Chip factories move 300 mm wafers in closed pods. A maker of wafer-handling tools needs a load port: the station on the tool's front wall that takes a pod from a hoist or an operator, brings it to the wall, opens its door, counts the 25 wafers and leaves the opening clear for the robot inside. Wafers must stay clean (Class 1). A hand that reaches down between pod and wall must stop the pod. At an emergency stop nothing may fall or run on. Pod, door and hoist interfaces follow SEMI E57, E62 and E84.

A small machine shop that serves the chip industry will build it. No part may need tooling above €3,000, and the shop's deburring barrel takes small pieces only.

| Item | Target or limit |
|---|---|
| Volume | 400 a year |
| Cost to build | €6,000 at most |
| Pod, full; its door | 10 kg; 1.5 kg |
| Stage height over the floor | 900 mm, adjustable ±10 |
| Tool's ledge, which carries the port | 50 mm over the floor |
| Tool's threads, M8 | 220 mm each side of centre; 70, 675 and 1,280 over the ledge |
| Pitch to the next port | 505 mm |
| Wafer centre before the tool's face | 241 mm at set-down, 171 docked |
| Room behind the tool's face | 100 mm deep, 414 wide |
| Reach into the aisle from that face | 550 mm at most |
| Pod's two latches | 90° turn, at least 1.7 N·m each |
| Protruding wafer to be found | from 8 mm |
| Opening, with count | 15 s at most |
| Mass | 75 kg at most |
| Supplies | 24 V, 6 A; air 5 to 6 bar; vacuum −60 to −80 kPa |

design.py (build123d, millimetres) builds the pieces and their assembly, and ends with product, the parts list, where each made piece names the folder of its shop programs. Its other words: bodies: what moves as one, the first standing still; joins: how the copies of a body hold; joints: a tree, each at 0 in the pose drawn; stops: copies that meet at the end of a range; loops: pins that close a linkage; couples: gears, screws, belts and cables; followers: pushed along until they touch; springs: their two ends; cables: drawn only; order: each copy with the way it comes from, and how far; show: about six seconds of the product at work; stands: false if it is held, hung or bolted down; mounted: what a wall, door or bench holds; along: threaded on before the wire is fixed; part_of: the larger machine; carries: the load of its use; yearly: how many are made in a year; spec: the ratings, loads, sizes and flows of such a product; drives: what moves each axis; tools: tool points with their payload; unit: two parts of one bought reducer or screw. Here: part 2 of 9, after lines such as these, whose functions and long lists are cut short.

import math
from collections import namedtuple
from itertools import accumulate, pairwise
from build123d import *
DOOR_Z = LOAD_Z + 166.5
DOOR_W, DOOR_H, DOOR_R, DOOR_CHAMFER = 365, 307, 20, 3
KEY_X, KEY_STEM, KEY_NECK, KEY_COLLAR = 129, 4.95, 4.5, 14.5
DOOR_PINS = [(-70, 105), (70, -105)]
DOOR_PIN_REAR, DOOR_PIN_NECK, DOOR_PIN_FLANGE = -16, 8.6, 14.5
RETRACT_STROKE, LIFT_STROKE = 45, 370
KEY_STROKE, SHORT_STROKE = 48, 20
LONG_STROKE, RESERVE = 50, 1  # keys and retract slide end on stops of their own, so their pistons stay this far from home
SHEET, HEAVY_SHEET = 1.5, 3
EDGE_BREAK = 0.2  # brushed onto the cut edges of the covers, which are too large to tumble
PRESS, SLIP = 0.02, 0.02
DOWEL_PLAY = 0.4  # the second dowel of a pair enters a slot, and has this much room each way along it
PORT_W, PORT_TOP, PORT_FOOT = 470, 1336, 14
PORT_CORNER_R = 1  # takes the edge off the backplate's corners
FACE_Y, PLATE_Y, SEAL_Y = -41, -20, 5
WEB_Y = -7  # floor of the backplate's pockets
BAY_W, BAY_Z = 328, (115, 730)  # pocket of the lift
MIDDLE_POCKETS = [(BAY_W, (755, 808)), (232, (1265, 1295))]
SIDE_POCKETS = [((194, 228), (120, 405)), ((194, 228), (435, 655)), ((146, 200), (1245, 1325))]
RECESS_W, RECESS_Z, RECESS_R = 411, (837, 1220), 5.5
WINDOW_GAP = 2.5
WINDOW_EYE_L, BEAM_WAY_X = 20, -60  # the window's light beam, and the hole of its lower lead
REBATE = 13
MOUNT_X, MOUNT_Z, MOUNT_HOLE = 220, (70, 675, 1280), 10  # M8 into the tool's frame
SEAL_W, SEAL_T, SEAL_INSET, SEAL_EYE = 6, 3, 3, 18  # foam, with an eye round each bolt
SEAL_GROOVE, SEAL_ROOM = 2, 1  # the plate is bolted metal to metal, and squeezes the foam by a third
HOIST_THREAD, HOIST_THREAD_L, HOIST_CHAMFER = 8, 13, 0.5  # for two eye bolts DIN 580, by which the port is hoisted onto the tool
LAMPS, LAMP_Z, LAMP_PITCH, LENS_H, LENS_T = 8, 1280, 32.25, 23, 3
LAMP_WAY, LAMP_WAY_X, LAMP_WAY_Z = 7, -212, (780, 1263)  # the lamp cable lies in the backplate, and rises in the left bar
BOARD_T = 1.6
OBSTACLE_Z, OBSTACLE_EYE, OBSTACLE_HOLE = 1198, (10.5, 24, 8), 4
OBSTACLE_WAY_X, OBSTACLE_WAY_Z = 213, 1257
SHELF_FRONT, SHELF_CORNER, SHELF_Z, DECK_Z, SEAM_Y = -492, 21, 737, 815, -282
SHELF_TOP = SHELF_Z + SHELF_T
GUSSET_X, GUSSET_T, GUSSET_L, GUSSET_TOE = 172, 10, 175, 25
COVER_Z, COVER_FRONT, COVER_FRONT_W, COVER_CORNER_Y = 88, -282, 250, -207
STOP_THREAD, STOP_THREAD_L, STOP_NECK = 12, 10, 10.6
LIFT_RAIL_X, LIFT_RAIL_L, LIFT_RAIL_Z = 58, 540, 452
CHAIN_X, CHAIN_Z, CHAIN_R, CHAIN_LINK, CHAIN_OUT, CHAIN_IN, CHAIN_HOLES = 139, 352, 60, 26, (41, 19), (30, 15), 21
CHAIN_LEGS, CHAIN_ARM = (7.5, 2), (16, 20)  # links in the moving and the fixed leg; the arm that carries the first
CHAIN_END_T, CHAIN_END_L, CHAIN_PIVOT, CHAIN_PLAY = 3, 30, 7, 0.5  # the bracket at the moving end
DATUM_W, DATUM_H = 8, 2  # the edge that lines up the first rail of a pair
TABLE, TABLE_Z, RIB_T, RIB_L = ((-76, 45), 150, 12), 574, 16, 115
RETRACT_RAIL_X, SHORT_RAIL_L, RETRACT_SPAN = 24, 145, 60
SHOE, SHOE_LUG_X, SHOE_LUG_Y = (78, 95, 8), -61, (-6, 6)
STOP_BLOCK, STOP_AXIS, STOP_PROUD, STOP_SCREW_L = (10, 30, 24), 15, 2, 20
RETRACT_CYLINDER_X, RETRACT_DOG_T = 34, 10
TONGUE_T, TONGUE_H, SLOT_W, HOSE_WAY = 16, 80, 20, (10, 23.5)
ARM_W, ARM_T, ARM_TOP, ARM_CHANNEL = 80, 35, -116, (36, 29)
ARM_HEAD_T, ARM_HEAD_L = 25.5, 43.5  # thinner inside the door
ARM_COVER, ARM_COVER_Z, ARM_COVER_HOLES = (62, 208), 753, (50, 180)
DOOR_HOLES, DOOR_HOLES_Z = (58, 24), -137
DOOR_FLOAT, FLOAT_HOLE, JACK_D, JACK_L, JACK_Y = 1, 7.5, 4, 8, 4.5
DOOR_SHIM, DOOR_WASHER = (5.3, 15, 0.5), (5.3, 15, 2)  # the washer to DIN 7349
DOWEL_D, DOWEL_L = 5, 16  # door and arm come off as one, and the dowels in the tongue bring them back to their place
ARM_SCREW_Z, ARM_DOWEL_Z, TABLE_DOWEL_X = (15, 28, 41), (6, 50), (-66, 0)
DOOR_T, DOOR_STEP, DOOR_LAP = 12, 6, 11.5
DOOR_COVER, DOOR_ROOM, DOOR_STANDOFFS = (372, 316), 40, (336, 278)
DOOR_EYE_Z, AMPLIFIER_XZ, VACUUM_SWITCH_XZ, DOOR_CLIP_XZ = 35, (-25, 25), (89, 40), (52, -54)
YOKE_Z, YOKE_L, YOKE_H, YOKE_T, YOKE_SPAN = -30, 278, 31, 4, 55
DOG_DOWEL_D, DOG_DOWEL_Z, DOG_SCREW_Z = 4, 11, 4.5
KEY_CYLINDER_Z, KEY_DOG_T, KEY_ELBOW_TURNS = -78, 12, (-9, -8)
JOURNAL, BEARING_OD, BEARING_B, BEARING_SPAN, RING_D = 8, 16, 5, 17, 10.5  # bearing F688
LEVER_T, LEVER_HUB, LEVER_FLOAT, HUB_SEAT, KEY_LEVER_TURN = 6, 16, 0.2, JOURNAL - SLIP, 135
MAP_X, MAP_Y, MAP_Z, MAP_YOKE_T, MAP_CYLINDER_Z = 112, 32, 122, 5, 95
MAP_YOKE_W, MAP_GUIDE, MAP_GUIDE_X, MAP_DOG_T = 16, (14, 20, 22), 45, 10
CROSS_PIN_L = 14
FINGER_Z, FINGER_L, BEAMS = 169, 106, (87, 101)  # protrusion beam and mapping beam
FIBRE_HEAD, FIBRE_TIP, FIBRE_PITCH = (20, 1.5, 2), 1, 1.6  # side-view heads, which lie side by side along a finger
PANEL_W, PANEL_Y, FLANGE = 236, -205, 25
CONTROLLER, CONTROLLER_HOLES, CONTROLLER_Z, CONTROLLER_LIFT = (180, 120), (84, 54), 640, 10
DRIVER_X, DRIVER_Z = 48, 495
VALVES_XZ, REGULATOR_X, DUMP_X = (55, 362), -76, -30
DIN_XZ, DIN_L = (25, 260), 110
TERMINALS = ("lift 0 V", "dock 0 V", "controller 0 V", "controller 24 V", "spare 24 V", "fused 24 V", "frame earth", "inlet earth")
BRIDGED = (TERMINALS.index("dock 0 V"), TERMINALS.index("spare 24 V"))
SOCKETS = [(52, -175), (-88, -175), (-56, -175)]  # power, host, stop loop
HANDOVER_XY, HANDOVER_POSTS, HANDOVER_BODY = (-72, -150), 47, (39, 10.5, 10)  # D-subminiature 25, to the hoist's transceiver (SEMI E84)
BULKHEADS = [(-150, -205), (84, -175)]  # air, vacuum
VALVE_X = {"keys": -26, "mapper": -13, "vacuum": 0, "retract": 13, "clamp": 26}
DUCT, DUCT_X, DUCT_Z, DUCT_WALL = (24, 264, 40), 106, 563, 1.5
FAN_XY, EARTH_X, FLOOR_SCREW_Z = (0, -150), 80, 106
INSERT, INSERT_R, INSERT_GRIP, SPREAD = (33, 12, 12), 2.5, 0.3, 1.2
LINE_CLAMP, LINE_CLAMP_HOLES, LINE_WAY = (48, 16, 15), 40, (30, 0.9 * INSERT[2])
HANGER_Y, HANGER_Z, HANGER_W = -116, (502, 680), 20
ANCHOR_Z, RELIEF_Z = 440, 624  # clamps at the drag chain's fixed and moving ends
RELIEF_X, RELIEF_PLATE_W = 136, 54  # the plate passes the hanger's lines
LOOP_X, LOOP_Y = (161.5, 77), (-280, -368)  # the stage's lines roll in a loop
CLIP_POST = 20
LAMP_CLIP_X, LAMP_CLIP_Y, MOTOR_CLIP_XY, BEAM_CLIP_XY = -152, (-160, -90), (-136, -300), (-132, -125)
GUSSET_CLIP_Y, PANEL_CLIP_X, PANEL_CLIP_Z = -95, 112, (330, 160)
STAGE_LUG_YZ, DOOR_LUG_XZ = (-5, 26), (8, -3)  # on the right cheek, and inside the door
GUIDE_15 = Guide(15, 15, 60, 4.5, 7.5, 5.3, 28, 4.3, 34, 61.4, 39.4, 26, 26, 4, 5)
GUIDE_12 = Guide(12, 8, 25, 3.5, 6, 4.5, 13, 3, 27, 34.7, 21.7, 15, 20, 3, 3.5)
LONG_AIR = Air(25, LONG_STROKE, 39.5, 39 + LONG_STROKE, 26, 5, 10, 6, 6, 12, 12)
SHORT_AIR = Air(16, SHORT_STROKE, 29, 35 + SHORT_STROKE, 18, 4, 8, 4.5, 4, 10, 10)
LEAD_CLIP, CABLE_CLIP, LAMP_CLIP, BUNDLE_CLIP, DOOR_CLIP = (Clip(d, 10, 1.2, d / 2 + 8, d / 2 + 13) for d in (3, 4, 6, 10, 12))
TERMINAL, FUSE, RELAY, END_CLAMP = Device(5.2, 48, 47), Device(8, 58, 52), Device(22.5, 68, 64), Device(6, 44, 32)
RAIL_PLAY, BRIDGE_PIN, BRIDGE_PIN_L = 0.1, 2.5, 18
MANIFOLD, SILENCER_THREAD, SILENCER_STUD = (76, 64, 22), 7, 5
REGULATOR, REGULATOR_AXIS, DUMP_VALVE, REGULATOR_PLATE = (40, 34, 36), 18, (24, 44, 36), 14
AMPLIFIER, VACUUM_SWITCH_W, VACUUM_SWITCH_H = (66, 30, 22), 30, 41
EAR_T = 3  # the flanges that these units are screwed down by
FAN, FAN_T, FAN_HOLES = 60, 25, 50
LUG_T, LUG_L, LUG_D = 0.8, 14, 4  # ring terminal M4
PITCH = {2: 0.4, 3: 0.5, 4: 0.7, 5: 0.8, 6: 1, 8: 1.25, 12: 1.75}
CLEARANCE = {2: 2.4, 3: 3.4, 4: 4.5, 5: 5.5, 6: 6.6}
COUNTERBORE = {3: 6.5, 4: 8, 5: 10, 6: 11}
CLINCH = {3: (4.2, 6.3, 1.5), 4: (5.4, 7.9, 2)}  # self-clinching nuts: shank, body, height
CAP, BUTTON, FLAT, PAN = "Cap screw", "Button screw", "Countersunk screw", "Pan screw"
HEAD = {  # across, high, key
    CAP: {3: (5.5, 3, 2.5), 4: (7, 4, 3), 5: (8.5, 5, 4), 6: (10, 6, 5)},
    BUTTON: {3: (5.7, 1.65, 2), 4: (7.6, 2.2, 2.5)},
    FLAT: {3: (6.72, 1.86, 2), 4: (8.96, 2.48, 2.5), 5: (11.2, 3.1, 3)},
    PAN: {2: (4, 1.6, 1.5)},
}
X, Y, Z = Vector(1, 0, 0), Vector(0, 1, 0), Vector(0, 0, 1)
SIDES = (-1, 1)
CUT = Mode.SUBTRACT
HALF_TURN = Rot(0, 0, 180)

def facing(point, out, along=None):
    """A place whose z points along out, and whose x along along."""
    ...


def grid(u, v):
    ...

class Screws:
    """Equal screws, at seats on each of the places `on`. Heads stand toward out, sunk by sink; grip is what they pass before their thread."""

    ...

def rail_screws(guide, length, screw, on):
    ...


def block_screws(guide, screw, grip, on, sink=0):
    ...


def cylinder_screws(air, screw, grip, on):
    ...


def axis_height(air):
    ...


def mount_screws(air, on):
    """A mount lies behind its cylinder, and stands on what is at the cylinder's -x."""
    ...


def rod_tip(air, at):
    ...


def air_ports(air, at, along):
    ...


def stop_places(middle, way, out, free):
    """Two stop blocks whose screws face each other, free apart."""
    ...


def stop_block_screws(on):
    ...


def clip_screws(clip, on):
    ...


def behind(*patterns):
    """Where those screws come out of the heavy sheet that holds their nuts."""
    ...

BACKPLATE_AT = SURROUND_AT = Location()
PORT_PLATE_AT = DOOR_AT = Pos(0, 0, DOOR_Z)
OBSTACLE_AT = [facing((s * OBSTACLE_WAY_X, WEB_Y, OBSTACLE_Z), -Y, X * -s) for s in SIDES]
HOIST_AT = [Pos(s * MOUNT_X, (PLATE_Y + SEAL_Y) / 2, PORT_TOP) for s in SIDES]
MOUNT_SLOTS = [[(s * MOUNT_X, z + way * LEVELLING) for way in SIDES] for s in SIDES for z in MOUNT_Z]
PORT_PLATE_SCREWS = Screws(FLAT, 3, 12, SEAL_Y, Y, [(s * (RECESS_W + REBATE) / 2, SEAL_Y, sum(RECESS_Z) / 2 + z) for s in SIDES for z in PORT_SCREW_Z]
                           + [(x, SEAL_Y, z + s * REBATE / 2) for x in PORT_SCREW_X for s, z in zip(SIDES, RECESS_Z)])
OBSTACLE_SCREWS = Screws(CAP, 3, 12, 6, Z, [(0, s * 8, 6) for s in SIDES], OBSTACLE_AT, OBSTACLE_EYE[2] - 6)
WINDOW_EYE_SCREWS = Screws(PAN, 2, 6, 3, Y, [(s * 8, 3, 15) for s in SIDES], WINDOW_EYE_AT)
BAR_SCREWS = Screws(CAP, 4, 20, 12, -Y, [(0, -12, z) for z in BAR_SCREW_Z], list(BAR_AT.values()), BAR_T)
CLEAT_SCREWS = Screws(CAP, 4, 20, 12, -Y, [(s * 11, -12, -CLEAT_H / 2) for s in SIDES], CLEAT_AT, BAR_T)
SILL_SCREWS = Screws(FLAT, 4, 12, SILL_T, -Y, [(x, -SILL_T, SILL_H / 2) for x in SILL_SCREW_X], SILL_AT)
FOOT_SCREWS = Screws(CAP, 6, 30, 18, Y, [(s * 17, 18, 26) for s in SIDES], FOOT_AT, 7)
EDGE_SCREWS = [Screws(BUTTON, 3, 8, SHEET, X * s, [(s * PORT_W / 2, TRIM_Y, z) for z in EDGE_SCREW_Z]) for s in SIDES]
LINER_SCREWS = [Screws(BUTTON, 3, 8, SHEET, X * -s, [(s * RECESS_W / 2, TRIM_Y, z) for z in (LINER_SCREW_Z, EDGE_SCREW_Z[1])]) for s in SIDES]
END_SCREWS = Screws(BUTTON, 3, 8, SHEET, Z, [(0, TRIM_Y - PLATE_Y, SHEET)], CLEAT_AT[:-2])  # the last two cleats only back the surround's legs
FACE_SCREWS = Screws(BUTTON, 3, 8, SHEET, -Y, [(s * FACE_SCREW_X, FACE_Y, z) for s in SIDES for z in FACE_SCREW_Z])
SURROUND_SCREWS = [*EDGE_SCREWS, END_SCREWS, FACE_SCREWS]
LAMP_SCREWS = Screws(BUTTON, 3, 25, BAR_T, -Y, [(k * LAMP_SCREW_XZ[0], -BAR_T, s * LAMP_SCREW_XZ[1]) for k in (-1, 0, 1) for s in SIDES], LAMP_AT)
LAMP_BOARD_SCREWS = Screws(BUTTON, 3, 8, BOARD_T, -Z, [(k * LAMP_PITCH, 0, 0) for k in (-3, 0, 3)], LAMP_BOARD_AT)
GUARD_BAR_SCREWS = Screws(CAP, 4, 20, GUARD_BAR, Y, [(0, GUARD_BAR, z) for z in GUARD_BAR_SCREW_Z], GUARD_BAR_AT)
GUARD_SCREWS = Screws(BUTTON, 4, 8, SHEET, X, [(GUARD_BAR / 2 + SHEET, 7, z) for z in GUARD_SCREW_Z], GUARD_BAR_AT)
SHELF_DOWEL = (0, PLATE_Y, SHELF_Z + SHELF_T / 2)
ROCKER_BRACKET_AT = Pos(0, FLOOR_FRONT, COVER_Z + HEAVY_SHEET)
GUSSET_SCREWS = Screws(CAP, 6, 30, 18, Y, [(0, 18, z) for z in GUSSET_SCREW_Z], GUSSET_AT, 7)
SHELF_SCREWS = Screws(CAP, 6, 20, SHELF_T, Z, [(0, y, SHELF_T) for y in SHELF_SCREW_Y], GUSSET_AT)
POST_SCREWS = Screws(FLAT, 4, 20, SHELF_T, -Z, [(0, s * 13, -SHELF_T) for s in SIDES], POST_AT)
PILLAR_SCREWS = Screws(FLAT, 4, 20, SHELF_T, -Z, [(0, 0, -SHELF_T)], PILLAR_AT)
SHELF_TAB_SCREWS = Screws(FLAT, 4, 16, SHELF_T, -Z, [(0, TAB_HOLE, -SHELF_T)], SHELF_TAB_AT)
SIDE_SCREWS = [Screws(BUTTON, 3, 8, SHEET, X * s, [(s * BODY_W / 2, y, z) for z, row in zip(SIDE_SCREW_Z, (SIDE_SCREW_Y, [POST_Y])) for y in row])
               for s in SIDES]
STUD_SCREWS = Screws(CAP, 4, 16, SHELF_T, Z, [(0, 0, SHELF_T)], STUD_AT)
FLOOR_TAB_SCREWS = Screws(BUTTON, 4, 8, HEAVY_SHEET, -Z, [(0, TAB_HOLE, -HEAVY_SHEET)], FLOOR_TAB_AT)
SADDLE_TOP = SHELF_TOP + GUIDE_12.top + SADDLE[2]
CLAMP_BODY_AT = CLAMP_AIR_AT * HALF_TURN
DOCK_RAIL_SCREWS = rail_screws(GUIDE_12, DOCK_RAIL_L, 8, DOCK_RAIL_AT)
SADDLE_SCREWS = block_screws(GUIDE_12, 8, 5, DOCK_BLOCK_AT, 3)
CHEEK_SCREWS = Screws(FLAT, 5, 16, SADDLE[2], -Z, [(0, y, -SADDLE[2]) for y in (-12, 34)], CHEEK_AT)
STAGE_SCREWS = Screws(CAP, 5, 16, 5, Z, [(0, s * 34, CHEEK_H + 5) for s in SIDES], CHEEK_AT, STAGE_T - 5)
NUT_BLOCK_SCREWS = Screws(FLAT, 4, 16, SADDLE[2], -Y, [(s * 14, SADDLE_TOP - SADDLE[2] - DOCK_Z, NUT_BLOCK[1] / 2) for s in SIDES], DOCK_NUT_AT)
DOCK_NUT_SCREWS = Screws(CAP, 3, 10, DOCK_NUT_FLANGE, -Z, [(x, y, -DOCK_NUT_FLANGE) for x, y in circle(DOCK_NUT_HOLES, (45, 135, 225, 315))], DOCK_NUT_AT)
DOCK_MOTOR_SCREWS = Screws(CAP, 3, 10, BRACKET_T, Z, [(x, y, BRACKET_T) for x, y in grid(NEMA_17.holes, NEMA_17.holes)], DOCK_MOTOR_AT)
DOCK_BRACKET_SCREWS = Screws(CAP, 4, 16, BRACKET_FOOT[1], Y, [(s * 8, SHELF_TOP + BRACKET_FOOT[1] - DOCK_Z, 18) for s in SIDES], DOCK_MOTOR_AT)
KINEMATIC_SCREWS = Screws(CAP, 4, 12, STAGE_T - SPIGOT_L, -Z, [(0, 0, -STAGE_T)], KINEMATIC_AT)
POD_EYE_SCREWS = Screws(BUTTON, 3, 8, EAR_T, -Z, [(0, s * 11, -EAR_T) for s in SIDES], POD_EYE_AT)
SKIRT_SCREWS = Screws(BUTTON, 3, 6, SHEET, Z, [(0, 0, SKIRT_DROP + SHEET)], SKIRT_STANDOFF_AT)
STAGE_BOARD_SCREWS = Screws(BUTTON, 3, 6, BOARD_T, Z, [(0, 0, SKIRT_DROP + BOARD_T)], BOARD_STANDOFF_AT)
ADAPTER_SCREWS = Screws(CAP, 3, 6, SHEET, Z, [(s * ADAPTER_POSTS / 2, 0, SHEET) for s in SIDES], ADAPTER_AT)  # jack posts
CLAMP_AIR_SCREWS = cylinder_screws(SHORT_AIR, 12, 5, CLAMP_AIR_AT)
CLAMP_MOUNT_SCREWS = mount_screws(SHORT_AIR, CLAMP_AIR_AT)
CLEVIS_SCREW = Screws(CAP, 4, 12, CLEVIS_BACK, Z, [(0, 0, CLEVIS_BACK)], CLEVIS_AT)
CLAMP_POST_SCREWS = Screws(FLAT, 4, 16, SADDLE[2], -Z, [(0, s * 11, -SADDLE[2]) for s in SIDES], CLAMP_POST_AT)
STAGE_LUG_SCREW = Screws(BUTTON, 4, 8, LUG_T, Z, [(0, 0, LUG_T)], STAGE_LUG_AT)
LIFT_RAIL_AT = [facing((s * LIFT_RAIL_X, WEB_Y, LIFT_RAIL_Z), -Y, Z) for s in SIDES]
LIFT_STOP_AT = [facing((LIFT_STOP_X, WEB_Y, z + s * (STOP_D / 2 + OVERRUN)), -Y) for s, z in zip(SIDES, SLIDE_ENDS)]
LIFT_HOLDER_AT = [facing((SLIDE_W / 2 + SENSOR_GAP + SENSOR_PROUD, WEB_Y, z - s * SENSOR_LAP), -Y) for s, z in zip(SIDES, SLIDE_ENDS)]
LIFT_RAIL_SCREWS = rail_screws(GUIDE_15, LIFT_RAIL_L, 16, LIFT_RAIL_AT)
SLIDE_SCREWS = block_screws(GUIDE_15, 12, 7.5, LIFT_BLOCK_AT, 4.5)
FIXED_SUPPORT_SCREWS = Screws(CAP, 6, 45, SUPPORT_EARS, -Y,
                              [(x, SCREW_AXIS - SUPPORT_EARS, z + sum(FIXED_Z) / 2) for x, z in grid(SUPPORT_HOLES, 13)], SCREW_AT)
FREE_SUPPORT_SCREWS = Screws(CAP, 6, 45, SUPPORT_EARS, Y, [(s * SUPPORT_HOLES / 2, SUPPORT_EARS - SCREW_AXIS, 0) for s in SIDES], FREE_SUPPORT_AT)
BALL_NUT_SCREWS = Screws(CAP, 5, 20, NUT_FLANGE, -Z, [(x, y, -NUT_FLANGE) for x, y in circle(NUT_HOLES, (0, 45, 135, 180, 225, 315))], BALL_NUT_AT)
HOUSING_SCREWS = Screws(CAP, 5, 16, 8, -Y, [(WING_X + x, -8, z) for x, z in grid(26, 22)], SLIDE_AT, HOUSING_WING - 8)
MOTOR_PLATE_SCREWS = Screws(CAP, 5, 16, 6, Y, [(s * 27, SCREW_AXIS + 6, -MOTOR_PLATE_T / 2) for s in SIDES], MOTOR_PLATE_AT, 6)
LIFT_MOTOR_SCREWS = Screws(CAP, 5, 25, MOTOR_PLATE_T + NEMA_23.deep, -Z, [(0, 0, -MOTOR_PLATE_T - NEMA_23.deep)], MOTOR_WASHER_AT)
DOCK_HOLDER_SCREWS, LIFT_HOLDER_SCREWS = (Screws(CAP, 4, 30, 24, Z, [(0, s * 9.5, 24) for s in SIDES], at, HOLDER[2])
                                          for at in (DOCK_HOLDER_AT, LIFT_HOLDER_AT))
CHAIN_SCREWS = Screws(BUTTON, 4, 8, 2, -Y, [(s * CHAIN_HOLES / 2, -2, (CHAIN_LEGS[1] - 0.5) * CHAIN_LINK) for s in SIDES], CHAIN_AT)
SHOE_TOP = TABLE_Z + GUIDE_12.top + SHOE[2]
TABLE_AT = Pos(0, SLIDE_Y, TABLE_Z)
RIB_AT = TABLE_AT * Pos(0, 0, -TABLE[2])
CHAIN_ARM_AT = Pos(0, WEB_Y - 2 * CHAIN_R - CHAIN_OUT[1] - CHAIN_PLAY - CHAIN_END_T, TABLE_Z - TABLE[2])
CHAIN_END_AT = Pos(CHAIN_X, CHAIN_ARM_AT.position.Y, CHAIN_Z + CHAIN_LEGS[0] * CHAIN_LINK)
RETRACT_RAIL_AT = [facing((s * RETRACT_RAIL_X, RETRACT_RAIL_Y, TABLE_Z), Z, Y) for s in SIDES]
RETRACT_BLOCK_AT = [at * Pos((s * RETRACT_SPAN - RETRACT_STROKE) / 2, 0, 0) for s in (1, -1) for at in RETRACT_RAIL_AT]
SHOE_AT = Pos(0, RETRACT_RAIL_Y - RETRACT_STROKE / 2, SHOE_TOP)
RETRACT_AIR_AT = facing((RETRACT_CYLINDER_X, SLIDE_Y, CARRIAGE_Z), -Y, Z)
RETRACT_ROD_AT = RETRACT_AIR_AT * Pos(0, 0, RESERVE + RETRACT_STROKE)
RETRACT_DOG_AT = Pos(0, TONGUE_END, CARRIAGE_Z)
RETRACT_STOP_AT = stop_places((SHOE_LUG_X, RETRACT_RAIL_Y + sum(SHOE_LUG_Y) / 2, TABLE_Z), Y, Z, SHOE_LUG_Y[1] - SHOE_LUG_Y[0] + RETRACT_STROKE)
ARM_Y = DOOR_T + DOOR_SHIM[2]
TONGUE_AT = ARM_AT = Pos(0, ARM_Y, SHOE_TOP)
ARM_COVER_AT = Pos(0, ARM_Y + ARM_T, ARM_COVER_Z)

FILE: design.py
DOOR_SHIM_AT, DOOR_WASHER_AT = ([DOOR_AT * facing((x, y, DOOR_HOLES_Z + z), Y) for x, z in grid(*DOOR_HOLES)] for y in (DOOR_T, ARM_Y + ARM_HEAD_T))
JACK_AT = [DOOR_AT * facing((s * ((DOOR_HOLES[0] + DOWEL_D) / 2 + JACK_L), ARM_Y + JACK_Y, DOOR_HOLES_Z), X * s) for s in SIDES]
# Dowels, from the end that is pressed in
TABLE_DOWEL_AT = [TABLE_AT * facing((x, -DOWEL_L / 2, -TABLE[2] / 2), Y) for x in TABLE_DOWEL_X]
ARM_DOWEL_AT = [ARM_AT * facing((0, -DOWEL_L / 2, z), Y) for z in ARM_DOWEL_Z]
DOOR_DOWEL_AT = [DOOR_AT * facing((s * DOOR_HOLES[0] / 2, DOOR_T - DOWEL_L / 2, DOOR_HOLES_Z), Y) for s in SIDES]

TABLE_SCREWS = Screws(CAP, 5, 16, 6, Y, [(x, 6, -TABLE[2] / 2) for x in (-35, -12, 12, 35)], TABLE_AT, 6)
RIB_SCREWS = Screws(CAP, 5, 16, 6, Y, [(0, 6, z) for z in (-20, -42)], RIB_AT, 6)
RIB_TOP_SCREWS = Screws(CAP, 5, 16, 6, Z, [(0, y, 6) for y in (-35, -95)], RIB_AT, 6)
CHAIN_ARM_SCREWS = Screws(CAP, 4, 20, 14, -Z, [(x, -8, -14) for x in (16, 37)], CHAIN_ARM_AT, 6)
CHAIN_END_SCREWS = Screws(FLAT, 4, 12, CHAIN_END_T, Y, [(s * CHAIN_HOLES / 2, CHAIN_END_T, 8) for s in SIDES], CHAIN_END_AT)
RETRACT_RAIL_SCREWS = rail_screws(GUIDE_12, SHORT_RAIL_L, 8, RETRACT_RAIL_AT)
SHOE_SCREWS = block_screws(GUIDE_12, 8, 5, RETRACT_BLOCK_AT, 3)
TONGUE_SCREWS = Screws(FLAT, 5, 20, SHOE[2], -Z, [(0, y, -SHOE[2]) for y in (-26, 6, 38)], SHOE_AT)
# Through the cylinder from the front: it is changed with the carriage in place
RETRACT_AIR_SCREWS = Screws(CAP, 4, 100, LONG_AIR.length, Z, [(x, y, LONG_AIR.length) for x, y in grid(LONG_AIR.holes, LONG_AIR.holes)], RETRACT_AIR_AT)
RETRACT_DOG_SCREWS = Screws(CAP, 5, 16, 5, -Y, [(0, -5, s * 9) for s in SIDES], RETRACT_DOG_AT, RETRACT_DOG_T - 5)
RETRACT_ROD_SCREW = Screws(CAP, 6, 12, 4, Z, [(0, 0, 4)], rod_tip(LONG_AIR, RETRACT_ROD_AT), RETRACT_DOG_T - 4)
RETRACT_STOP_SCREWS = stop_block_screws(RETRACT_STOP_AT)
ARM_SCREWS = Screws(CAP, 6, 45, 28, Y, [(0, 28, z) for z in ARM_SCREW_Z], ARM_AT, ARM_T - 28)
DOOR_SCREWS = Screws(CAP, 5, 35, DOOR_WASHER[2] + ARM_HEAD_T + DOOR_SHIM[2], Z, [(0, 0, DOOR_WASHER[2])], DOOR_WASHER_AT)
ARM_COVER_SCREWS = Screws(BUTTON, 3, 8, SHEET, Y, [(x, SHEET, z) for x, z in grid(*ARM_COVER_HOLES)], ARM_COVER_AT)

# ---- Places and fastenings: door
KEY_THROW, MAP_THROW = KEY_STROKE / 2, SHORT_STROKE / 2
YOKE_Y = DOOR_T + GUIDE_12.top
CUP_AT = [DOOR_AT * facing((x, 0, z), -Y) for x, z in DOOR_PINS]
DOOR_EYE_AT = [DOOR_AT * facing((s * KEY_X, 0, DOOR_EYE_Z), Y) for s in SIDES]
KEY_AT = [DOOR_AT * facing((s * KEY_X, DOOR_T, 0), Y) for s in SIDES]
KEY_LEVER_AT = [at * Pos(0, 0, BEARING_SPAN) * Rot(0, 0, KEY_LEVER_TURN) for at in KEY_AT]
KEY_RAIL_AT = DOOR_AT * facing((0, DOOR_T, YOKE_Z), Y)
KEY_BLOCK_AT = [KEY_RAIL_AT * Pos(s * YOKE_SPAN / 2 - KEY_THROW, 0, 0) for s in SIDES]
KEY_YOKE_AT = DOOR_AT * Pos(-KEY_THROW, YOKE_Y, YOKE_Z)
KEY_DOG_AT = KEY_YOKE_AT * Pos(0, YOKE_T, 0)
DOG_DOWEL_AT = [KEY_YOKE_AT * facing((0, 0, s * DOG_DOWEL_Z), Y) for s in SIDES]  # they take the moment of the cylinder's push
ROLLER_AT = [at * Pos(math.hypot(KEY_THROW, KEY_THROW), 0, -YOKE_T) for at in KEY_LEVER_AT]
KEY_ROD_AT = DOOR_AT * facing((-KEY_THROW - KEY_DOG_T / 2 - LONG_AIR.nose - LONG_AIR.length, DOOR_T + axis_height(LONG_AIR), KEY_CYLINDER_Z), X, Y)
KEY_AIR_AT = KEY_ROD_AT * Pos(0, 0, -RESERVE)
KEY_STOP_AT = stop_places(KEY_RAIL_AT.position, X, Y, YOKE_L + KEY_STROKE)
STOP_NUT_AT = [at * facing((STOP_BLOCK[0] / 2, 0, STOP_AXIS), X) for at in KEY_STOP_AT]
STOP_SCREW_AT = [at * Pos(0, 0, STOP_SCREW_L - STOP_BLOCK[0] - STOP_PROUD) for at in STOP_NUT_AT]
MAP_BLOCK_Z = MAP_Z + MAP_YOKE_T + LEVER_T + 2 + BEARING_SPAN  # top of the mapper's bearing blocks
MAP_AT = [DOOR_AT * facing((s * MAP_X, MAP_Y, MAP_BLOCK_Z), -Z) for s in SIDES]
MAP_SHAFT_AT = [at * Rot(0, 0, a) for at, a in zip(MAP_AT, (45, -45))]
MAP_CRANK_AT = [at * Pos(0, 0, BEARING_SPAN) for at in MAP_SHAFT_AT]
FINGER_AT = [DOOR_AT * facing((s * MAP_X, MAP_Y, FINGER_Z), Z, X * -s) for s in SIDES]
MAP_YOKE_AT = DOOR_AT * Pos(0, DOOR_T, MAP_Z)
MAP_GUIDE_AT = [MAP_YOKE_AT * Pos(s * MAP_GUIDE_X, 0, MAP_YOKE_T / 2) for s in SIDES]
MAP_AIR_AT = DOOR_AT * facing((MAP_THROW + MAP_DOG_T / 2 + SHORT_AIR.nose + SHORT_AIR.length, DOOR_T + axis_height(SHORT_AIR), MAP_CYLINDER_Z), -X, Y)
MAP_BODY_AT = MAP_AIR_AT * HALF_TURN
MAP_DOG_AT = MAP_YOKE_AT * Pos(MAP_THROW, 0, 0)
BEARING_AT = [at * end for at in KEY_AT + MAP_AT for end in (Location(), facing((0, 0, BEARING_SPAN), -Z))]
CROSS_PIN_AT = [at * facing((0, -CROSS_PIN_L / 2, 1 + LEVER_T / 2), Y) for at in KEY_LEVER_AT + MAP_CRANK_AT]
FIBRE_AT = [at * Pos(x, s * FIBRE_PITCH * (k - 0.5), LEVER_T - FIBRE_HEAD[2] / 2) * Rot(90 + 90 * s, 0, 0)
            for s, at in zip(SIDES, FINGER_AT) for k, x in enumerate(BEAMS)]
AMPLIFIER_AT, VACUUM_SWITCH_AT = (DOOR_AT * facing((x, DOOR_T, z), Y) for x, z in (AMPLIFIER_XZ, VACUUM_SWITCH_XZ))
# Ports of the vacuum switch: from the valve, to the two cups
TEE_PORTS = [facing((x, y, 25), way) for x, y, way in ((-8, VACUUM_SWITCH_W / 2, Y), (-VACUUM_SWITCH_W / 2, -10, -X), (8, VACUUM_SWITCH_W / 2, Y))]
DOOR_STANDOFF_AT = [DOOR_AT * facing((x, DOOR_T, z), Y) for x, z in grid(*DOOR_STANDOFFS)]
DOOR_LUG_AT = DOOR_AT * facing((DOOR_LUG_XZ[0], DOOR_T, DOOR_LUG_XZ[1]), Y)
DOOR_COVER_AT = DOOR_AT * Pos(0, DOOR_T + DOOR_ROOM + SHEET, 0)
UNION_AT = air_ports(SHORT_AIR, CLAMP_BODY_AT, -X) + air_ports(SHORT_AIR, MAP_BODY_AT, -X)
ELBOW_AT = air_ports(LONG_AIR, RETRACT_AIR_AT, X) + [at * Rot(0, 0, a) for at, a in zip(air_ports(LONG_AIR, KEY_AIR_AT, Z), KEY_ELBOW_TURNS)]
CUP_ELBOW_AT = [at * facing((0, 0, DOOR_PIN_REAR), -Z, Y * s) for at, s in zip(CUP_AT, SIDES)]
CYLINDERS = ((SHORT_AIR, CLAMP_BODY_AT), (LONG_AIR, RETRACT_AIR_AT), (LONG_AIR, KEY_AIR_AT), (SHORT_AIR, MAP_BODY_AT))
REED_AT = [at * Rot(0, 0, turn) * Pos(0, air.side / 2, (air.length + s * air.stroke) / 2) for (air, at), turn in zip(CYLINDERS, (0, -90, 0, 0)) for s in SIDES]

KEY_HOUSING_SCREWS = Screws(CAP, 4, 16, 10, Z, [(s * 16, 0, 10) for s in SIDES], KEY_AT, 7)
KEY_RAIL_SCREWS = rail_screws(GUIDE_12, SHORT_RAIL_L, 8, KEY_RAIL_AT)
KEY_YOKE_SCREWS = block_screws(GUIDE_12, 6, 3, KEY_BLOCK_AT, 1)
KEY_DOG_SCREWS = Screws(CAP, 4, 16, KEY_DOG_T, Y, [(0, KEY_DOG_T, s * DOG_SCREW_Z) for s in SIDES], KEY_DOG_AT)
KEY_ROD_SCREW = Screws(CAP, 6, 20, KEY_DOG_T, Z, [(0, 0, KEY_DOG_T)], rod_tip(LONG_AIR, KEY_ROD_AT))
KEY_STOP_SCREWS = stop_block_screws(KEY_STOP_AT)
KEY_AIR_SCREWS = cylinder_screws(LONG_AIR, 16, 6.5, KEY_AIR_AT)
KEY_MOUNT_SCREWS = mount_screws(LONG_AIR, KEY_AIR_AT)
MAP_HOUSING_SCREWS = Screws(CAP, 4, 30, 24, -Y, [(s * 14, MAP_Y - DOOR_T - 24, BEARING_SPAN / 2) for s in SIDES], MAP_AT, 8)
MAP_GUIDE_SCREWS = Screws(CAP, 3, 25, MAP_GUIDE[1], Y, [(0, MAP_GUIDE[1], s * 7.5) for s in SIDES], MAP_GUIDE_AT)
MAP_DOG_SCREWS = Screws(CAP, 3, 12, MAP_YOKE_T, Z, [(0, y, MAP_YOKE_T) for y in (4.5, 11.5)], MAP_DOG_AT)
MAP_ROD_SCREW = Screws(CAP, 4, 16, MAP_DOG_T, Z, [(0, 0, MAP_DOG_T)], rod_tip(SHORT_AIR, MAP_AIR_AT))
MAP_AIR_SCREWS = cylinder_screws(SHORT_AIR, 12, 5, MAP_AIR_AT)
MAP_MOUNT_SCREWS = mount_screws(SHORT_AIR, MAP_AIR_AT)
AMPLIFIER_SCREWS = Screws(BUTTON, 3, 8, EAR_T, Z, [(s * 38, 0, EAR_T) for s in SIDES], AMPLIFIER_AT)
VACUUM_SWITCH_SCREWS = Screws(BUTTON, 3, 8, EAR_T, Z, [(0, s * 21, EAR_T) for s in SIDES], VACUUM_SWITCH_AT)
DOOR_LUG_SCREW = Screws(BUTTON, 4, 8, LUG_T, Z, [(0, 0, LUG_T)], DOOR_LUG_AT)
DOOR_COVER_SCREWS = Screws(BUTTON, 4, 8, SHEET, Z, [(0, 0, DOOR_ROOM + SHEET)], DOOR_STANDOFF_AT)

# ---- Places and fastenings: controls
PANEL_AT = Pos(0, PANEL_Y, COVER_Z + HEAVY_SHEET)
PANEL_H = SHELF_Z - COVER_Z - HEAVY_SHEET
PANEL_FACE = facing((0, PANEL_Y - HEAVY_SHEET, 0), -Y)
CONTROLLER_AT = PANEL_FACE * Pos(0, CONTROLLER_Z, CONTROLLER_LIFT)
CONTROLLER_STANDOFF_AT = [PANEL_FACE * Pos(k * CONTROLLER_HOLES[0], CONTROLLER_Z + s * CONTROLLER_HOLES[1], 0) for k in (-1, 0, 1) for s in SIDES]
DRIVER_AT = [PANEL_FACE * Pos(0, DRIVER_Z, 0) * Rot(0, 0, a) * Pos(-DRIVER_X, 0, 0) for a in (0, 180)]
DUCT_AT = [PANEL_FACE * Pos(s * DUCT_X, DUCT_Z, 0) for s in SIDES]
VALVES_AT = PANEL_FACE * Pos(*VALVES_XZ, 0) * Rot(0, 0, 90)
VALVE_PORTS = {name: [facing((x, -MANIFOLD[1] / 2, z), -Y) for z in ((16,) if name == "vacuum" else (6, 16))] for name, x in VALVE_X.items()}
AIR_INLET, VACUUM_INLET, EXHAUST = (facing((x, y, 12), way) for x, y, way in ((20, MANIFOLD[1] / 2, Y), (-MANIFOLD[0] / 2, -27, -X), (MANIFOLD[0] / 2, -23, X)))
REGULATOR_AT, DUMP_AT = (PANEL_FACE * Pos(x, (VALVES_AT * AIR_INLET).position.Z, 0) for x in (REGULATOR_X, DUMP_X))
REGULATOR_PORTS, DUMP_PORTS = ([facing((s * size[0] / 2, 0, REGULATOR_AXIS), X * s) for s in SIDES] for size in (REGULATOR, DUMP_VALVE))
DIN_AT = PANEL_FACE * Pos(*DIN_XZ, 0)
RAIL_ROW = [END_CLAMP, RELAY, *[TERMINAL] * len(TERMINALS), FUSE, END_CLAMP]
RAIL_EDGES = list(accumulate((device.wide + RAIL_PLAY for device in RAIL_ROW), initial=0))
RAIL_AT = [DIN_AT * Pos((left + right - RAIL_EDGES[-1]) / 2, 0, 0) for left, right in pairwise(RAIL_EDGES)]
RELAY_AT, *TERMINAL_AT, FUSE_AT = RAIL_AT[1:-1]
BRIDGE_AT = [TERMINAL_AT[k] * Pos(0, 0, TERMINAL.deep) for k in BRIDGED]
EARTH_LUG_AT = facing((EARTH_X, PLATE_Y - HEAVY_SHEET, FLOOR_SCREW_Z), -Y, -X)
FAN_AT = Pos(*FAN_XY, COVER_Z + HEAVY_SHEET)
SOCKET_AT, BULKHEAD_AT = ([facing((x, y, COVER_Z), -Z) for x, y in places] for places in (SOCKETS, BULKHEADS))
HANDOVER_AT = facing((*HANDOVER_XY, COVER_Z), -Z)

FLOOR_SCREWS = Screws(CAP, 4, 12, HEAVY_SHEET, -Y, [(x, PLATE_Y - HEAVY_SHEET, FLOOR_SCREW_Z) for x in (-135, 135)])
PANEL_FOOT_SCREWS = Screws(BUTTON, 4, 8, HEAVY_SHEET, -Z, [(s * 100, -18, -HEAVY_SHEET) for s in SIDES], PANEL_AT)
PANEL_TOP_SCREWS = Screws(CAP, 4, 12, HEAVY_SHEET, -Z, [(s * 68, -18, PANEL_H - HEAVY_SHEET) for s in SIDES], PANEL_AT)  # from below: the stage stays on
CONTROLLER_SCREWS = Screws(BUTTON, 3, 6, BOARD_T, Z, [(0, 0, CONTROLLER_LIFT + BOARD_T)], CONTROLLER_STANDOFF_AT)
DRIVER_SCREWS = Screws(BUTTON, 4, 8, EAR_T, Z, [(0, s * 55, EAR_T) for s in SIDES], DRIVER_AT)
VALVES_SCREWS = Screws(BUTTON, 4, 8, EAR_T, Z, [(s * 44, 0, EAR_T) for s in SIDES], VALVES_AT)
DUCT_SCREWS = Screws(BUTTON, 4, 8, DUCT_WALL, Z, [(0, s * 110, DUCT_WALL) for s in SIDES], DUCT_AT)
REGULATOR_SCREWS = Screws(BUTTON, 4, 8, EAR_T, Z, [(s * 25, 0, EAR_T) for s in SIDES], REGULATOR_AT)
DUMP_SCREWS = Screws(BUTTON, 4, 8, EAR_T, Z, [(s * 10.5, s * 27, EAR_T) for s in SIDES], DUMP_AT)
HANDOVER_SCREWS = Screws(CAP, 3, 6, HEAVY_SHEET, -Z, [(s * HANDOVER_POSTS / 2, 0, -HEAVY_SHEET) for s in SIDES], HANDOVER_AT)
DIN_SCREWS = Screws(BUTTON, 4, 8, 1, Z, [(s * (DIN_L / 2 - 6), 0, 1) for s in SIDES], DIN_AT)
PANEL_SCREWS = [PANEL_FOOT_SCREWS, DRIVER_SCREWS, VALVES_SCREWS, DUCT_SCREWS, REGULATOR_SCREWS, DUMP_SCREWS, DIN_SCREWS]
EARTH_SCREW = Screws(CAP, 4, 12, LUG_T + HEAVY_SHEET, Z, [(0, 0, LUG_T)], EARTH_LUG_AT)  # its thread is bare, and bonds the backplate
ROCKER_BRACKET_SCREWS = Screws(BUTTON, 4, 8, HEAVY_SHEET, -Z, [(s * 25, 18, -HEAVY_SHEET) for s in SIDES], ROCKER_BRACKET_AT)
FAN_SCREWS = Screws(CAP, 4, 30, FAN_T, Z, [(x, y, FAN_T) for x, y in grid(FAN_HOLES, FAN_HOLES)], FAN_AT)

# ---- Places and fastenings: holders of the lines, which run along their y
HANGER_AT = facing((GUSSET_X + GUSSET_T / 2, HANGER_Y, HANGER_Z[0]), -X, Z)
ANCHOR_AT = facing((CHAIN_X, WEB_Y, ANCHOR_Z), -Y)
RELIEF_AT = facing((RELIEF_X, CHAIN_ARM_AT.position.Y - CHAIN_ARM[0], RELIEF_Z), Y)
INSERT_AT = [at * Pos(0, 0, INSERT[2] / 2) * Rot(a, 0, 0) for at, a in ((RELIEF_AT, 0), (ANCHOR_AT, 0), (HANGER_AT, 180))]
RELIEF_L = RELIEF_Z - CHAIN_END_AT.position.Z
LOOP_CLIP_AT = Pos(LOOP_X[0], LOOP_Y[0], SHELF_TOP + CLIP_POST)
SADDLE_CLIP_AT = Pos(LOOP_X[1], LOOP_Y[0], SADDLE_TOP) * HALF_TURN
DOOR_CLIP_AT = DOOR_AT * facing((DOOR_CLIP_XZ[0], DOOR_T + CLIP_POST, DOOR_CLIP_XZ[1]), Y)
HOST_CLIP_AT = PANEL_FACE * Pos(-DUCT_X, DIN_XZ[1], CLIP_POST)
CLIP_POST_AT = [at * Pos(clip.reach, 0, -CLIP_POST) for at, clip in ((LOOP_CLIP_AT, BUNDLE_CLIP), (DOOR_CLIP_AT, DOOR_CLIP), (HOST_CLIP_AT, BUNDLE_CLIP))]
LAMP_CLIP_AT = [Pos(LAMP_CLIP_X, y, SHELF_TOP) for y in LAMP_CLIP_Y]
MOTOR_CLIP_AT, BEAM_CLIP_AT = Pos(*MOTOR_CLIP_XY, SHELF_TOP) * HALF_TURN, Pos(*BEAM_CLIP_XY, SHELF_TOP)
GUSSET_CLIP_AT = facing((GUSSET_X - GUSSET_T / 2, GUSSET_CLIP_Y, LIFT_HOLDER_AT[1].position.Z), -X, -Z)
PANEL_CLIP_AT = [facing((PANEL_CLIP_X, PANEL_Y, z), Y, -X) for z in PANEL_CLIP_Z]

HANGER_SCREWS = Screws(BUTTON, 4, 8, HEAVY_SHEET, -Z, [(HANGER_Z[1] - HANGER_Z[0] - x, 0, -HEAVY_SHEET) for x in (0, 22)], HANGER_AT)
RELIEF_SCREWS = Screws(BUTTON, 4, 8, HEAVY_SHEET, -Z, [(CHAIN_X - RELIEF_X + s * CHAIN_HOLES / 2, RELIEF_L, -HEAVY_SHEET) for s in SIDES], RELIEF_AT)
HANGER_CLAMP_SCREWS, ANCHOR_SCREWS, RELIEF_CLAMP_SCREWS = (Screws(BUTTON, 4, 20, LINE_CLAMP[2], Z, [(s * LINE_CLAMP_HOLES / 2, 0, LINE_CLAMP[2]) for s in SIDES], at)
                                                           for at in (HANGER_AT, ANCHOR_AT, RELIEF_AT))
LOOP_CLIP_SCREW, SADDLE_CLIP_SCREW, HOST_CLIP_SCREW = (clip_screws(BUNDLE_CLIP, at) for at in (LOOP_CLIP_AT, SADDLE_CLIP_AT, HOST_CLIP_AT))
DOOR_CLIP_SCREW = clip_screws(DOOR_CLIP, DOOR_CLIP_AT)

SHELF_CLIP_SCREWS = [clip_screws(LAMP_CLIP, LAMP_CLIP_AT), clip_screws(CABLE_CLIP, MOTOR_CLIP_AT), clip_screws(LEAD_CLIP, BEAM_CLIP_AT)]
GUSSET_CLIP_SCREW, PANEL_CLIP_SCREWS = (clip_screws(LEAD_CLIP, at) for at in (GUSSET_CLIP_AT, PANEL_CLIP_AT))

# ---- Places: clinch nuts, by the sheet that they are pressed into
FAR_FACE = facing((0, 0, -HEAVY_SHEET), -Z)
CLINCH_AT = {"Control panel": behind(*PANEL_SCREWS, PANEL_CLIP_SCREWS) + [CLIP_POST_AT[2] * FAR_FACE], "Floor plate": behind(FAN_SCREWS),
             "Rocker bracket": behind(ROCKER_BRACKET_SCREWS), "Line hanger": behind(HANGER_CLAMP_SCREWS), "Relief plate": behind(RELIEF_CLAMP_SCREWS)}
SMALL_CLINCH_AT = [at * FAR_FACE for at in CONTROLLER_STANDOFF_AT]


# ---- Features
def span(size):
    """From and to; one number is a width about zero."""
    return sorted(size) if isinstance(size, (tuple, list)) else (-size / 2, size / 2)


def front(y):
    """The plane of x and z at y, looking toward the operator."""
    return Plane.XZ.offset(-y)


def block(x, y, z, mode=Mode.ADD):
    spans = [span(size) for size in (x, y, z)]
    with Locations(tuple((a + b) / 2 for a, b in spans)):
        Box(*(b - a for a, b in spans), mode=mode)


def boss(d, start, way, length, mode=Mode.ADD):
    with Locations(facing(start, way)):
        Cylinder(d / 2, length, align=(Align.CENTER, Align.CENTER, Align.MIN), mode=mode)


def bore(d, start, way, length):
    boss(d, start, way, length, CUT)


def hexagon(flats, z, height, mode=Mode.ADD):
    with BuildSketch(Plane.XY.offset(z), mode=Mode.PRIVATE) as section:
        RegularPolygon(flats / 2, 6, major_radius=False)
    extrude(section.sketch, amount=height, mode=mode)


def pocket(plane, u, v, depth, radius, mode=CUT):
    """A rectangle with round corners, from the plane inward."""
    (u0, u1), (v0, v1) = span(u), span(v)
    with BuildSketch(plane, mode=Mode.PRIVATE) as outline:
        with Locations(((u0 + u1) / 2, (v0 + v1) / 2)):
            RectangleRounded(u1 - u0, v1 - v0, radius)
    extrude(outline.sketch, amount=-depth, mode=mode)


def slot(plane, a, b, width, depth):
    with BuildSketch(plane, mode=Mode.PRIVATE) as outline:
        SlotCenterPoint((Vector(a) + Vector(b)) / 2, b, width)
    extrude(outline.sketch, amount=-depth, mode=CUT)


def prism(plane, points, amount, mode=Mode.ADD):
    """An outline drawn out along the plane's normal; a third number rounds that corner."""
    with BuildSketch(plane, mode=Mode.PRIVATE) as outline:
        Polygon(*(p[:2] for p in points), align=None)
        for u, v, radius in (p for p in points if len(p) > 2):
            fillet(outline.vertices().sort_by_distance((u, v, 0))[0], radius)
    extrude(outline.sketch, amount=amount, dir=plane.z_dir, mode=mode)


def turned(points):
    """(diameter, z) round the z axis; a third number rounds that corner."""
    with BuildSketch(Plane.XZ, mode=Mode.PRIVATE) as half:
        Polygon(*((p[0] / 2, p[1]) for p in points), align=None)
        for d, z, radius in (p for p in points if len(p) > 2):
            fillet(half.vertices().sort_by_distance((d / 2, z, 0))[0], radius)
    revolve(half.sketch, Axis.Z)


def sunk(at, places, d, top, depth):
    """Holes down the axes of places, in the piece that stands at `at`."""
    with Locations(*(at.inverse() * place * Pos(0, 0, top) for place in places)):
        Cylinder(d / 2, depth, align=(Align.CENTER, Align.CENTER, Align.MAX), mode=CUT)


def drill(at, *patterns):
    """Clearance holes for those screws, with their counterbores or countersinks."""
    for screws in patterns:
        sunk(at, screws.places, CLEARANCE[screws.d], 0, screws.grip)
        if screws.sink:
            sunk(at, screws.places, COUNTERBORE[screws.d], screws.sink, screws.sink)
        if screws.kind == FLAT:
            across, high, _ = HEAD[FLAT][screws.d]
            with Locations(*(at.inverse() * place for place in screws.places)):
                Cone(screws.d / 2, across / 2, high, align=(Align.CENTER, Align.CENTER, Align.MAX), mode=CUT)


def blind_thread(at, places, d, top, engaged):
    """Tapped 1.5 pitches past the screw's tip, and drilled 1.5 further."""
    depth = round(engaged + 1.5 * PITCH[d] + 0.04, 1)
    sunk(at, places, d, top, depth)
    sunk(at, places, d - PITCH[d], top, round(depth + 1.5 * PITCH[d] + 0.04, 1))


def tap(at, *patterns, through=0):
    """Tapped holes for those screws: blind, or through that thickness."""
    for screws in patterns:
        if through:
            sunk(at, screws.places, screws.d, -screws.grip, through)
        else:
            blind_thread(at, screws.places, screws.d, -screws.grip, screws.length - screws.grip)


def dowel_seats(at, dowels):
    """Blind holes that those dowels are pressed into."""
    sunk(at, dowels, DOWEL_D - PRESS, DOWEL_L / 2, DOWEL_L / 2 + 0.5)


def hole_and_slot(at, dowels, depth, d=DOWEL_D, mouth=DOWEL_L / 2):
    """They slide onto a pair of dowels: an H7 hole for the first, and for the second a slot that points at that hole."""
    sunk(at, dowels[:1], d, mouth + depth, depth)
    floor = Plane(at.inverse() * dowels[1]).offset(mouth + depth)
    way = (dowels[1].inverse() * dowels[0]).position.normalized()
    slot(floor, *(way * s * DOWEL_PLAY for s in SIDES), d + SLIP, depth)


def clinch(at, nuts, d=4):
    """Holes for the shanks of those clinch nuts."""
    sunk(at, nuts, CLINCH[d][0], 0, HEAVY_SHEET)


def datum_edge(at, rail, guide, length):
    """A raised strip that the rail is pushed against."""
    pocket(Plane(at.inverse() * rail).offset(DATUM_H), length, (guide.width / 2, guide.width / 2 + DATUM_W), DATUM_H, 2, Mode.ADD)


def inset(before, corner, after, a, b):
    """The corner when the edge before it moves left by a, and the one after it by b."""
    u, v = (corner - before).normalized(), (after - corner).normalized()
    return corner + (v * a - u * b) / u.cross(v).Z


def folded(plane, points, length, t=SHEET):
    """Sheet bent to the left at each of the points, which lie on its outside, and drawn out along the plane's normal."""
    p = [Vector(q) for q in points]
    inner = [p[0] + Z.cross((p[1] - p[0]).normalized()) * t, *(inset(*p[k:k + 3], t, t) for k in range(len(p) - 2)),
             p[-1] + Z.cross((p[-1] - p[-2]).normalized()) * t]
    prism(plane, [(q.X, q.Y, radius)[:3 if 0 < k < len(p) - 1 else 2] for line, radius in ((p, 2 * t), (inner[::-1], t)) for k, q in enumerate(line)], length)


def tray(plane, points, legs, t=SHEET):
    """Sheet on the plane with the edges of its anticlockwise outline folded up to the heights legs; corners are relieved, and mitred where hollow."""
    p, n = [Vector(q) for q in points], len(points)
    ways = [(p[(k + 1) % n] - p[k]).normalized() for k in range(n)]
    floor = [inset(p[k - 1], p[k], p[(k + 1) % n], 2 * t * bool(legs[k - 1]), 2 * t * bool(legs[k])) for k in range(n)]
    prism(plane, [(q.X, q.Y) for q in floor], t)

    def short(k):  # of the bend, the leg's root and its rim, at corner k
        turn, both = math.atan2(ways[k - 1].cross(ways[k]).Z, ways[k - 1].dot(ways[k])), legs[k - 1] and legs[k]
        if turn < 0:
            return (2.5 * t, 2.5 * t, legs[k] + t / 2) if both else (t, t, t)
        reach = t * math.tan(turn / 2) - 0.15 if both else 0
        return 0, -reach, -reach

    for k in (k for k in range(n) if legs[k]):
        a, b, length = short(k), short((k + 1) % n), (floor[(k + 1) % n] - floor[k]).length
        start = plane.from_local_coords(floor[k])
        along = plane.from_local_coords(floor[k] + ways[k]) - start
        out = along.cross(plane.z_dir)
        with BuildSketch(Plane(start + along * a[0] + plane.z_dir * 2 * t, x_dir=out, z_dir=along), mode=Mode.PRIVATE) as bend:
            Circle(2 * t)
            Circle(t, mode=CUT)
            Rectangle(2 * t, 2 * t, align=Align.MIN, mode=Mode.INTERSECT)
        extrude(bend.sketch, amount=length - a[0] - b[0])
        prism(Plane(start + out * t, x_dir=along, z_dir=out), [(a[1], 2 * t), (length - b[1], 2 * t), (length - b[2], legs[k]), (a[2], legs[k])], t)


def break_edges(sheet, t=SHEET):
    """Chamfers its cut edges on both faces."""
    rims = sheet.faces().filter_by(GeomType.PLANE).filter_by(lambda face: 2 * face.area / face.outer_wire().length < t)
    chamfer(rims.edges().filter_by(lambda edge: edge.length > 4 * t), EDGE_BREAK)


def nosed(width, y_front, y_rear, across, back):
    """Anticlockwise outline from the left rear corner, with both front corners cut."""
    half = [(width / 2 - across, y_front), (width / 2, y_front + back), (width / 2, y_rear)]
    return [(-x, y) for x, y in half[::-1]] + half


# ---- Frame
def make_backplate():
    deep = WEB_Y - PLATE_Y
    with BuildPart() as plate:
        block(PORT_W, (PLATE_Y, SEAL_Y), (PORT_FOOT, PORT_TOP))
        fillet(plate.edges().filter_by(Axis.Y), PORT_CORNER_R)
        pocket(front(PLATE_Y), RECESS_W + 2 * SHEET + 0.4, RECESS_Z, SEAL_Y - PLATE_Y, RECESS_R)  # round corners
        pocket(front(0), RECESS_W + 2 * REBATE + 0.4, (RECESS_Z[0] - REBATE - 0.2, RECESS_Z[1] + REBATE + 0.2), SEAL_Y, 6)  # seat of the port plate
        pocket(front(PLATE_Y), BAY_W, BAY_Z, deep, 12)
        datum_edge(BACKPLATE_AT, LIFT_RAIL_AT[0], GUIDE_15, LIFT_RAIL_L - 40)
        for x, z in MIDDLE_POCKETS + [((s * x0, s * x1), z) for s in SIDES for (x0, x1), z in SIDE_POCKETS]:
            pocket(front(PLATE_Y), x, z, deep, 12)  # lightening
        x, z = LAMP_WAY_X, LAMP_WAY_Z[0]
        for a, b in (((8 - BAY_W / 2, z), (x + 7, z)), ((x + 11, z + 1), (x + 1, z + 11)), ((x, z + 7), (x, z + 42))):
            slot(front(PLATE_Y), a, b, LAMP_WAY + 1, LAMP_WAY)  # way of the lamp cable
        for s, at in zip(SIDES, OBSTACLE_AT):  # seats of the obstacle beam, and the ways of its leads
            pocket(Plane(at).offset(deep), (-OBSTACLE_EYE[0] / 2 - 2, OBSTACLE_EYE[0] + 2), OBSTACLE_EYE[1] + 4, deep, 4)
            x = s * OBSTACLE_WAY_X
            slot(front(PLATE_Y), (x, OBSTACLE_Z), (x, OBSTACLE_WAY_Z), 6, deep)
            slot(front(PLATE_Y), (x - s * 4, OBSTACLE_WAY_Z), (x - s * 20, OBSTACLE_WAY_Z), 14, deep)
            slot(front(PLATE_Y), (s * MIDDLE_POCKETS[-1][0] / 2, LAMP_Z), (s * SIDE_POCKETS[-1][0][0], LAMP_Z), 8, deep)
        slot(front(WEB_Y), (0, SHOE_TOP - LIFT_STROKE), (0, SHOE_TOP + TONGUE_H), SLOT_W, SEAL_Y - WEB_Y)
        with BuildSketch(front(SEAL_Y)), Locations((0, (PORT_TOP + PORT_FOOT) / 2)):  # groove of the seals
            for rim, mode in ((SEAL_INSET - SEAL_ROOM, Mode.ADD), (SEAL_INSET + SEAL_W + SEAL_ROOM, CUT)):
                RectangleRounded(PORT_W - 2 * rim, PORT_TOP - PORT_FOOT - 2 * rim, 3, mode=mode)
        extrude(amount=SEAL_GROOVE, mode=CUT)
        for ends in MOUNT_SLOTS:
            slot(front(SEAL_Y - SEAL_GROOVE), *ends, SEAL_EYE + 2 * SEAL_ROOM, SEAL_GROOVE)
            slot(front(PLATE_Y), *ends, MOUNT_HOLE, SEAL_Y - PLATE_Y)
        sunk(BACKPLATE_AT, LIFT_STOP_AT, STOP_THREAD, 0, SEAL_Y - WEB_Y)  # M12 x 1
        bore(5 - PRESS, SHELF_DOWEL, Y, 10)
        blind_thread(BACKPLATE_AT, HOIST_AT, HOIST_THREAD, 0, HOIST_THREAD_L)
        chamfer([mouth.edge() for mouth in plate.faces().sort_by(Axis.Z)[-1].inner_wires()], HOIST_CHAMFER)
        for a, b in (((0, LAMP_Z + 8), (0, LAMP_Z + 3)), ((BEAM_WAY_X, z), (BEAM_WAY_X + 5, z + 3))):
            slot(front(WEB_Y), a, b, 6, SEAL_Y - WEB_Y)  # leads of the window's light beam
        drill(BACKPLATE_AT, GUSSET_SCREWS, FOOT_SCREWS, MOTOR_PLATE_SCREWS)
        tap(BACKPLATE_AT, PORT_PLATE_SCREWS, BAR_SCREWS, CLEAT_SCREWS, SILL_SCREWS, LAMP_SCREWS, GUARD_BAR_SCREWS)
        tap(BACKPLATE_AT, LIFT_RAIL_SCREWS, LIFT_HOLDER_SCREWS, CHAIN_SCREWS, ANCHOR_SCREWS, FLOOR_SCREWS, EARTH_SCREW)
        tap(BACKPLATE_AT, FIXED_SUPPORT_SCREWS, FREE_SUPPORT_SCREWS, OBSTACLE_SCREWS, through=SEAL_Y - WEB_Y)
    return plate.part


def make_port_plate():
    edge = DOOR_H / 2 + WINDOW_GAP
    with BuildPart() as plate:
        pocket(front(0), RECESS_W + 2 * REBATE, (RECESS_Z[0] - REBATE - DOOR_Z, RECESS_Z[1] + REBATE - DOOR_Z), SEAL_Y, 7, Mode.ADD)
        pocket(front(0), DOOR_W + 2 * WINDOW_GAP, 2 * edge, SEAL_Y, DOOR_R + WINDOW_GAP)
        pocket(front(0), 10, 2 * edge + 10, SEAL_Y, 2)  # notches for the window's light beam
        tap(PORT_PLATE_AT, WINDOW_EYE_SCREWS, through=SEAL_Y)
        drill(PORT_PLATE_AT, PORT_PLATE_SCREWS)
    return plate.part
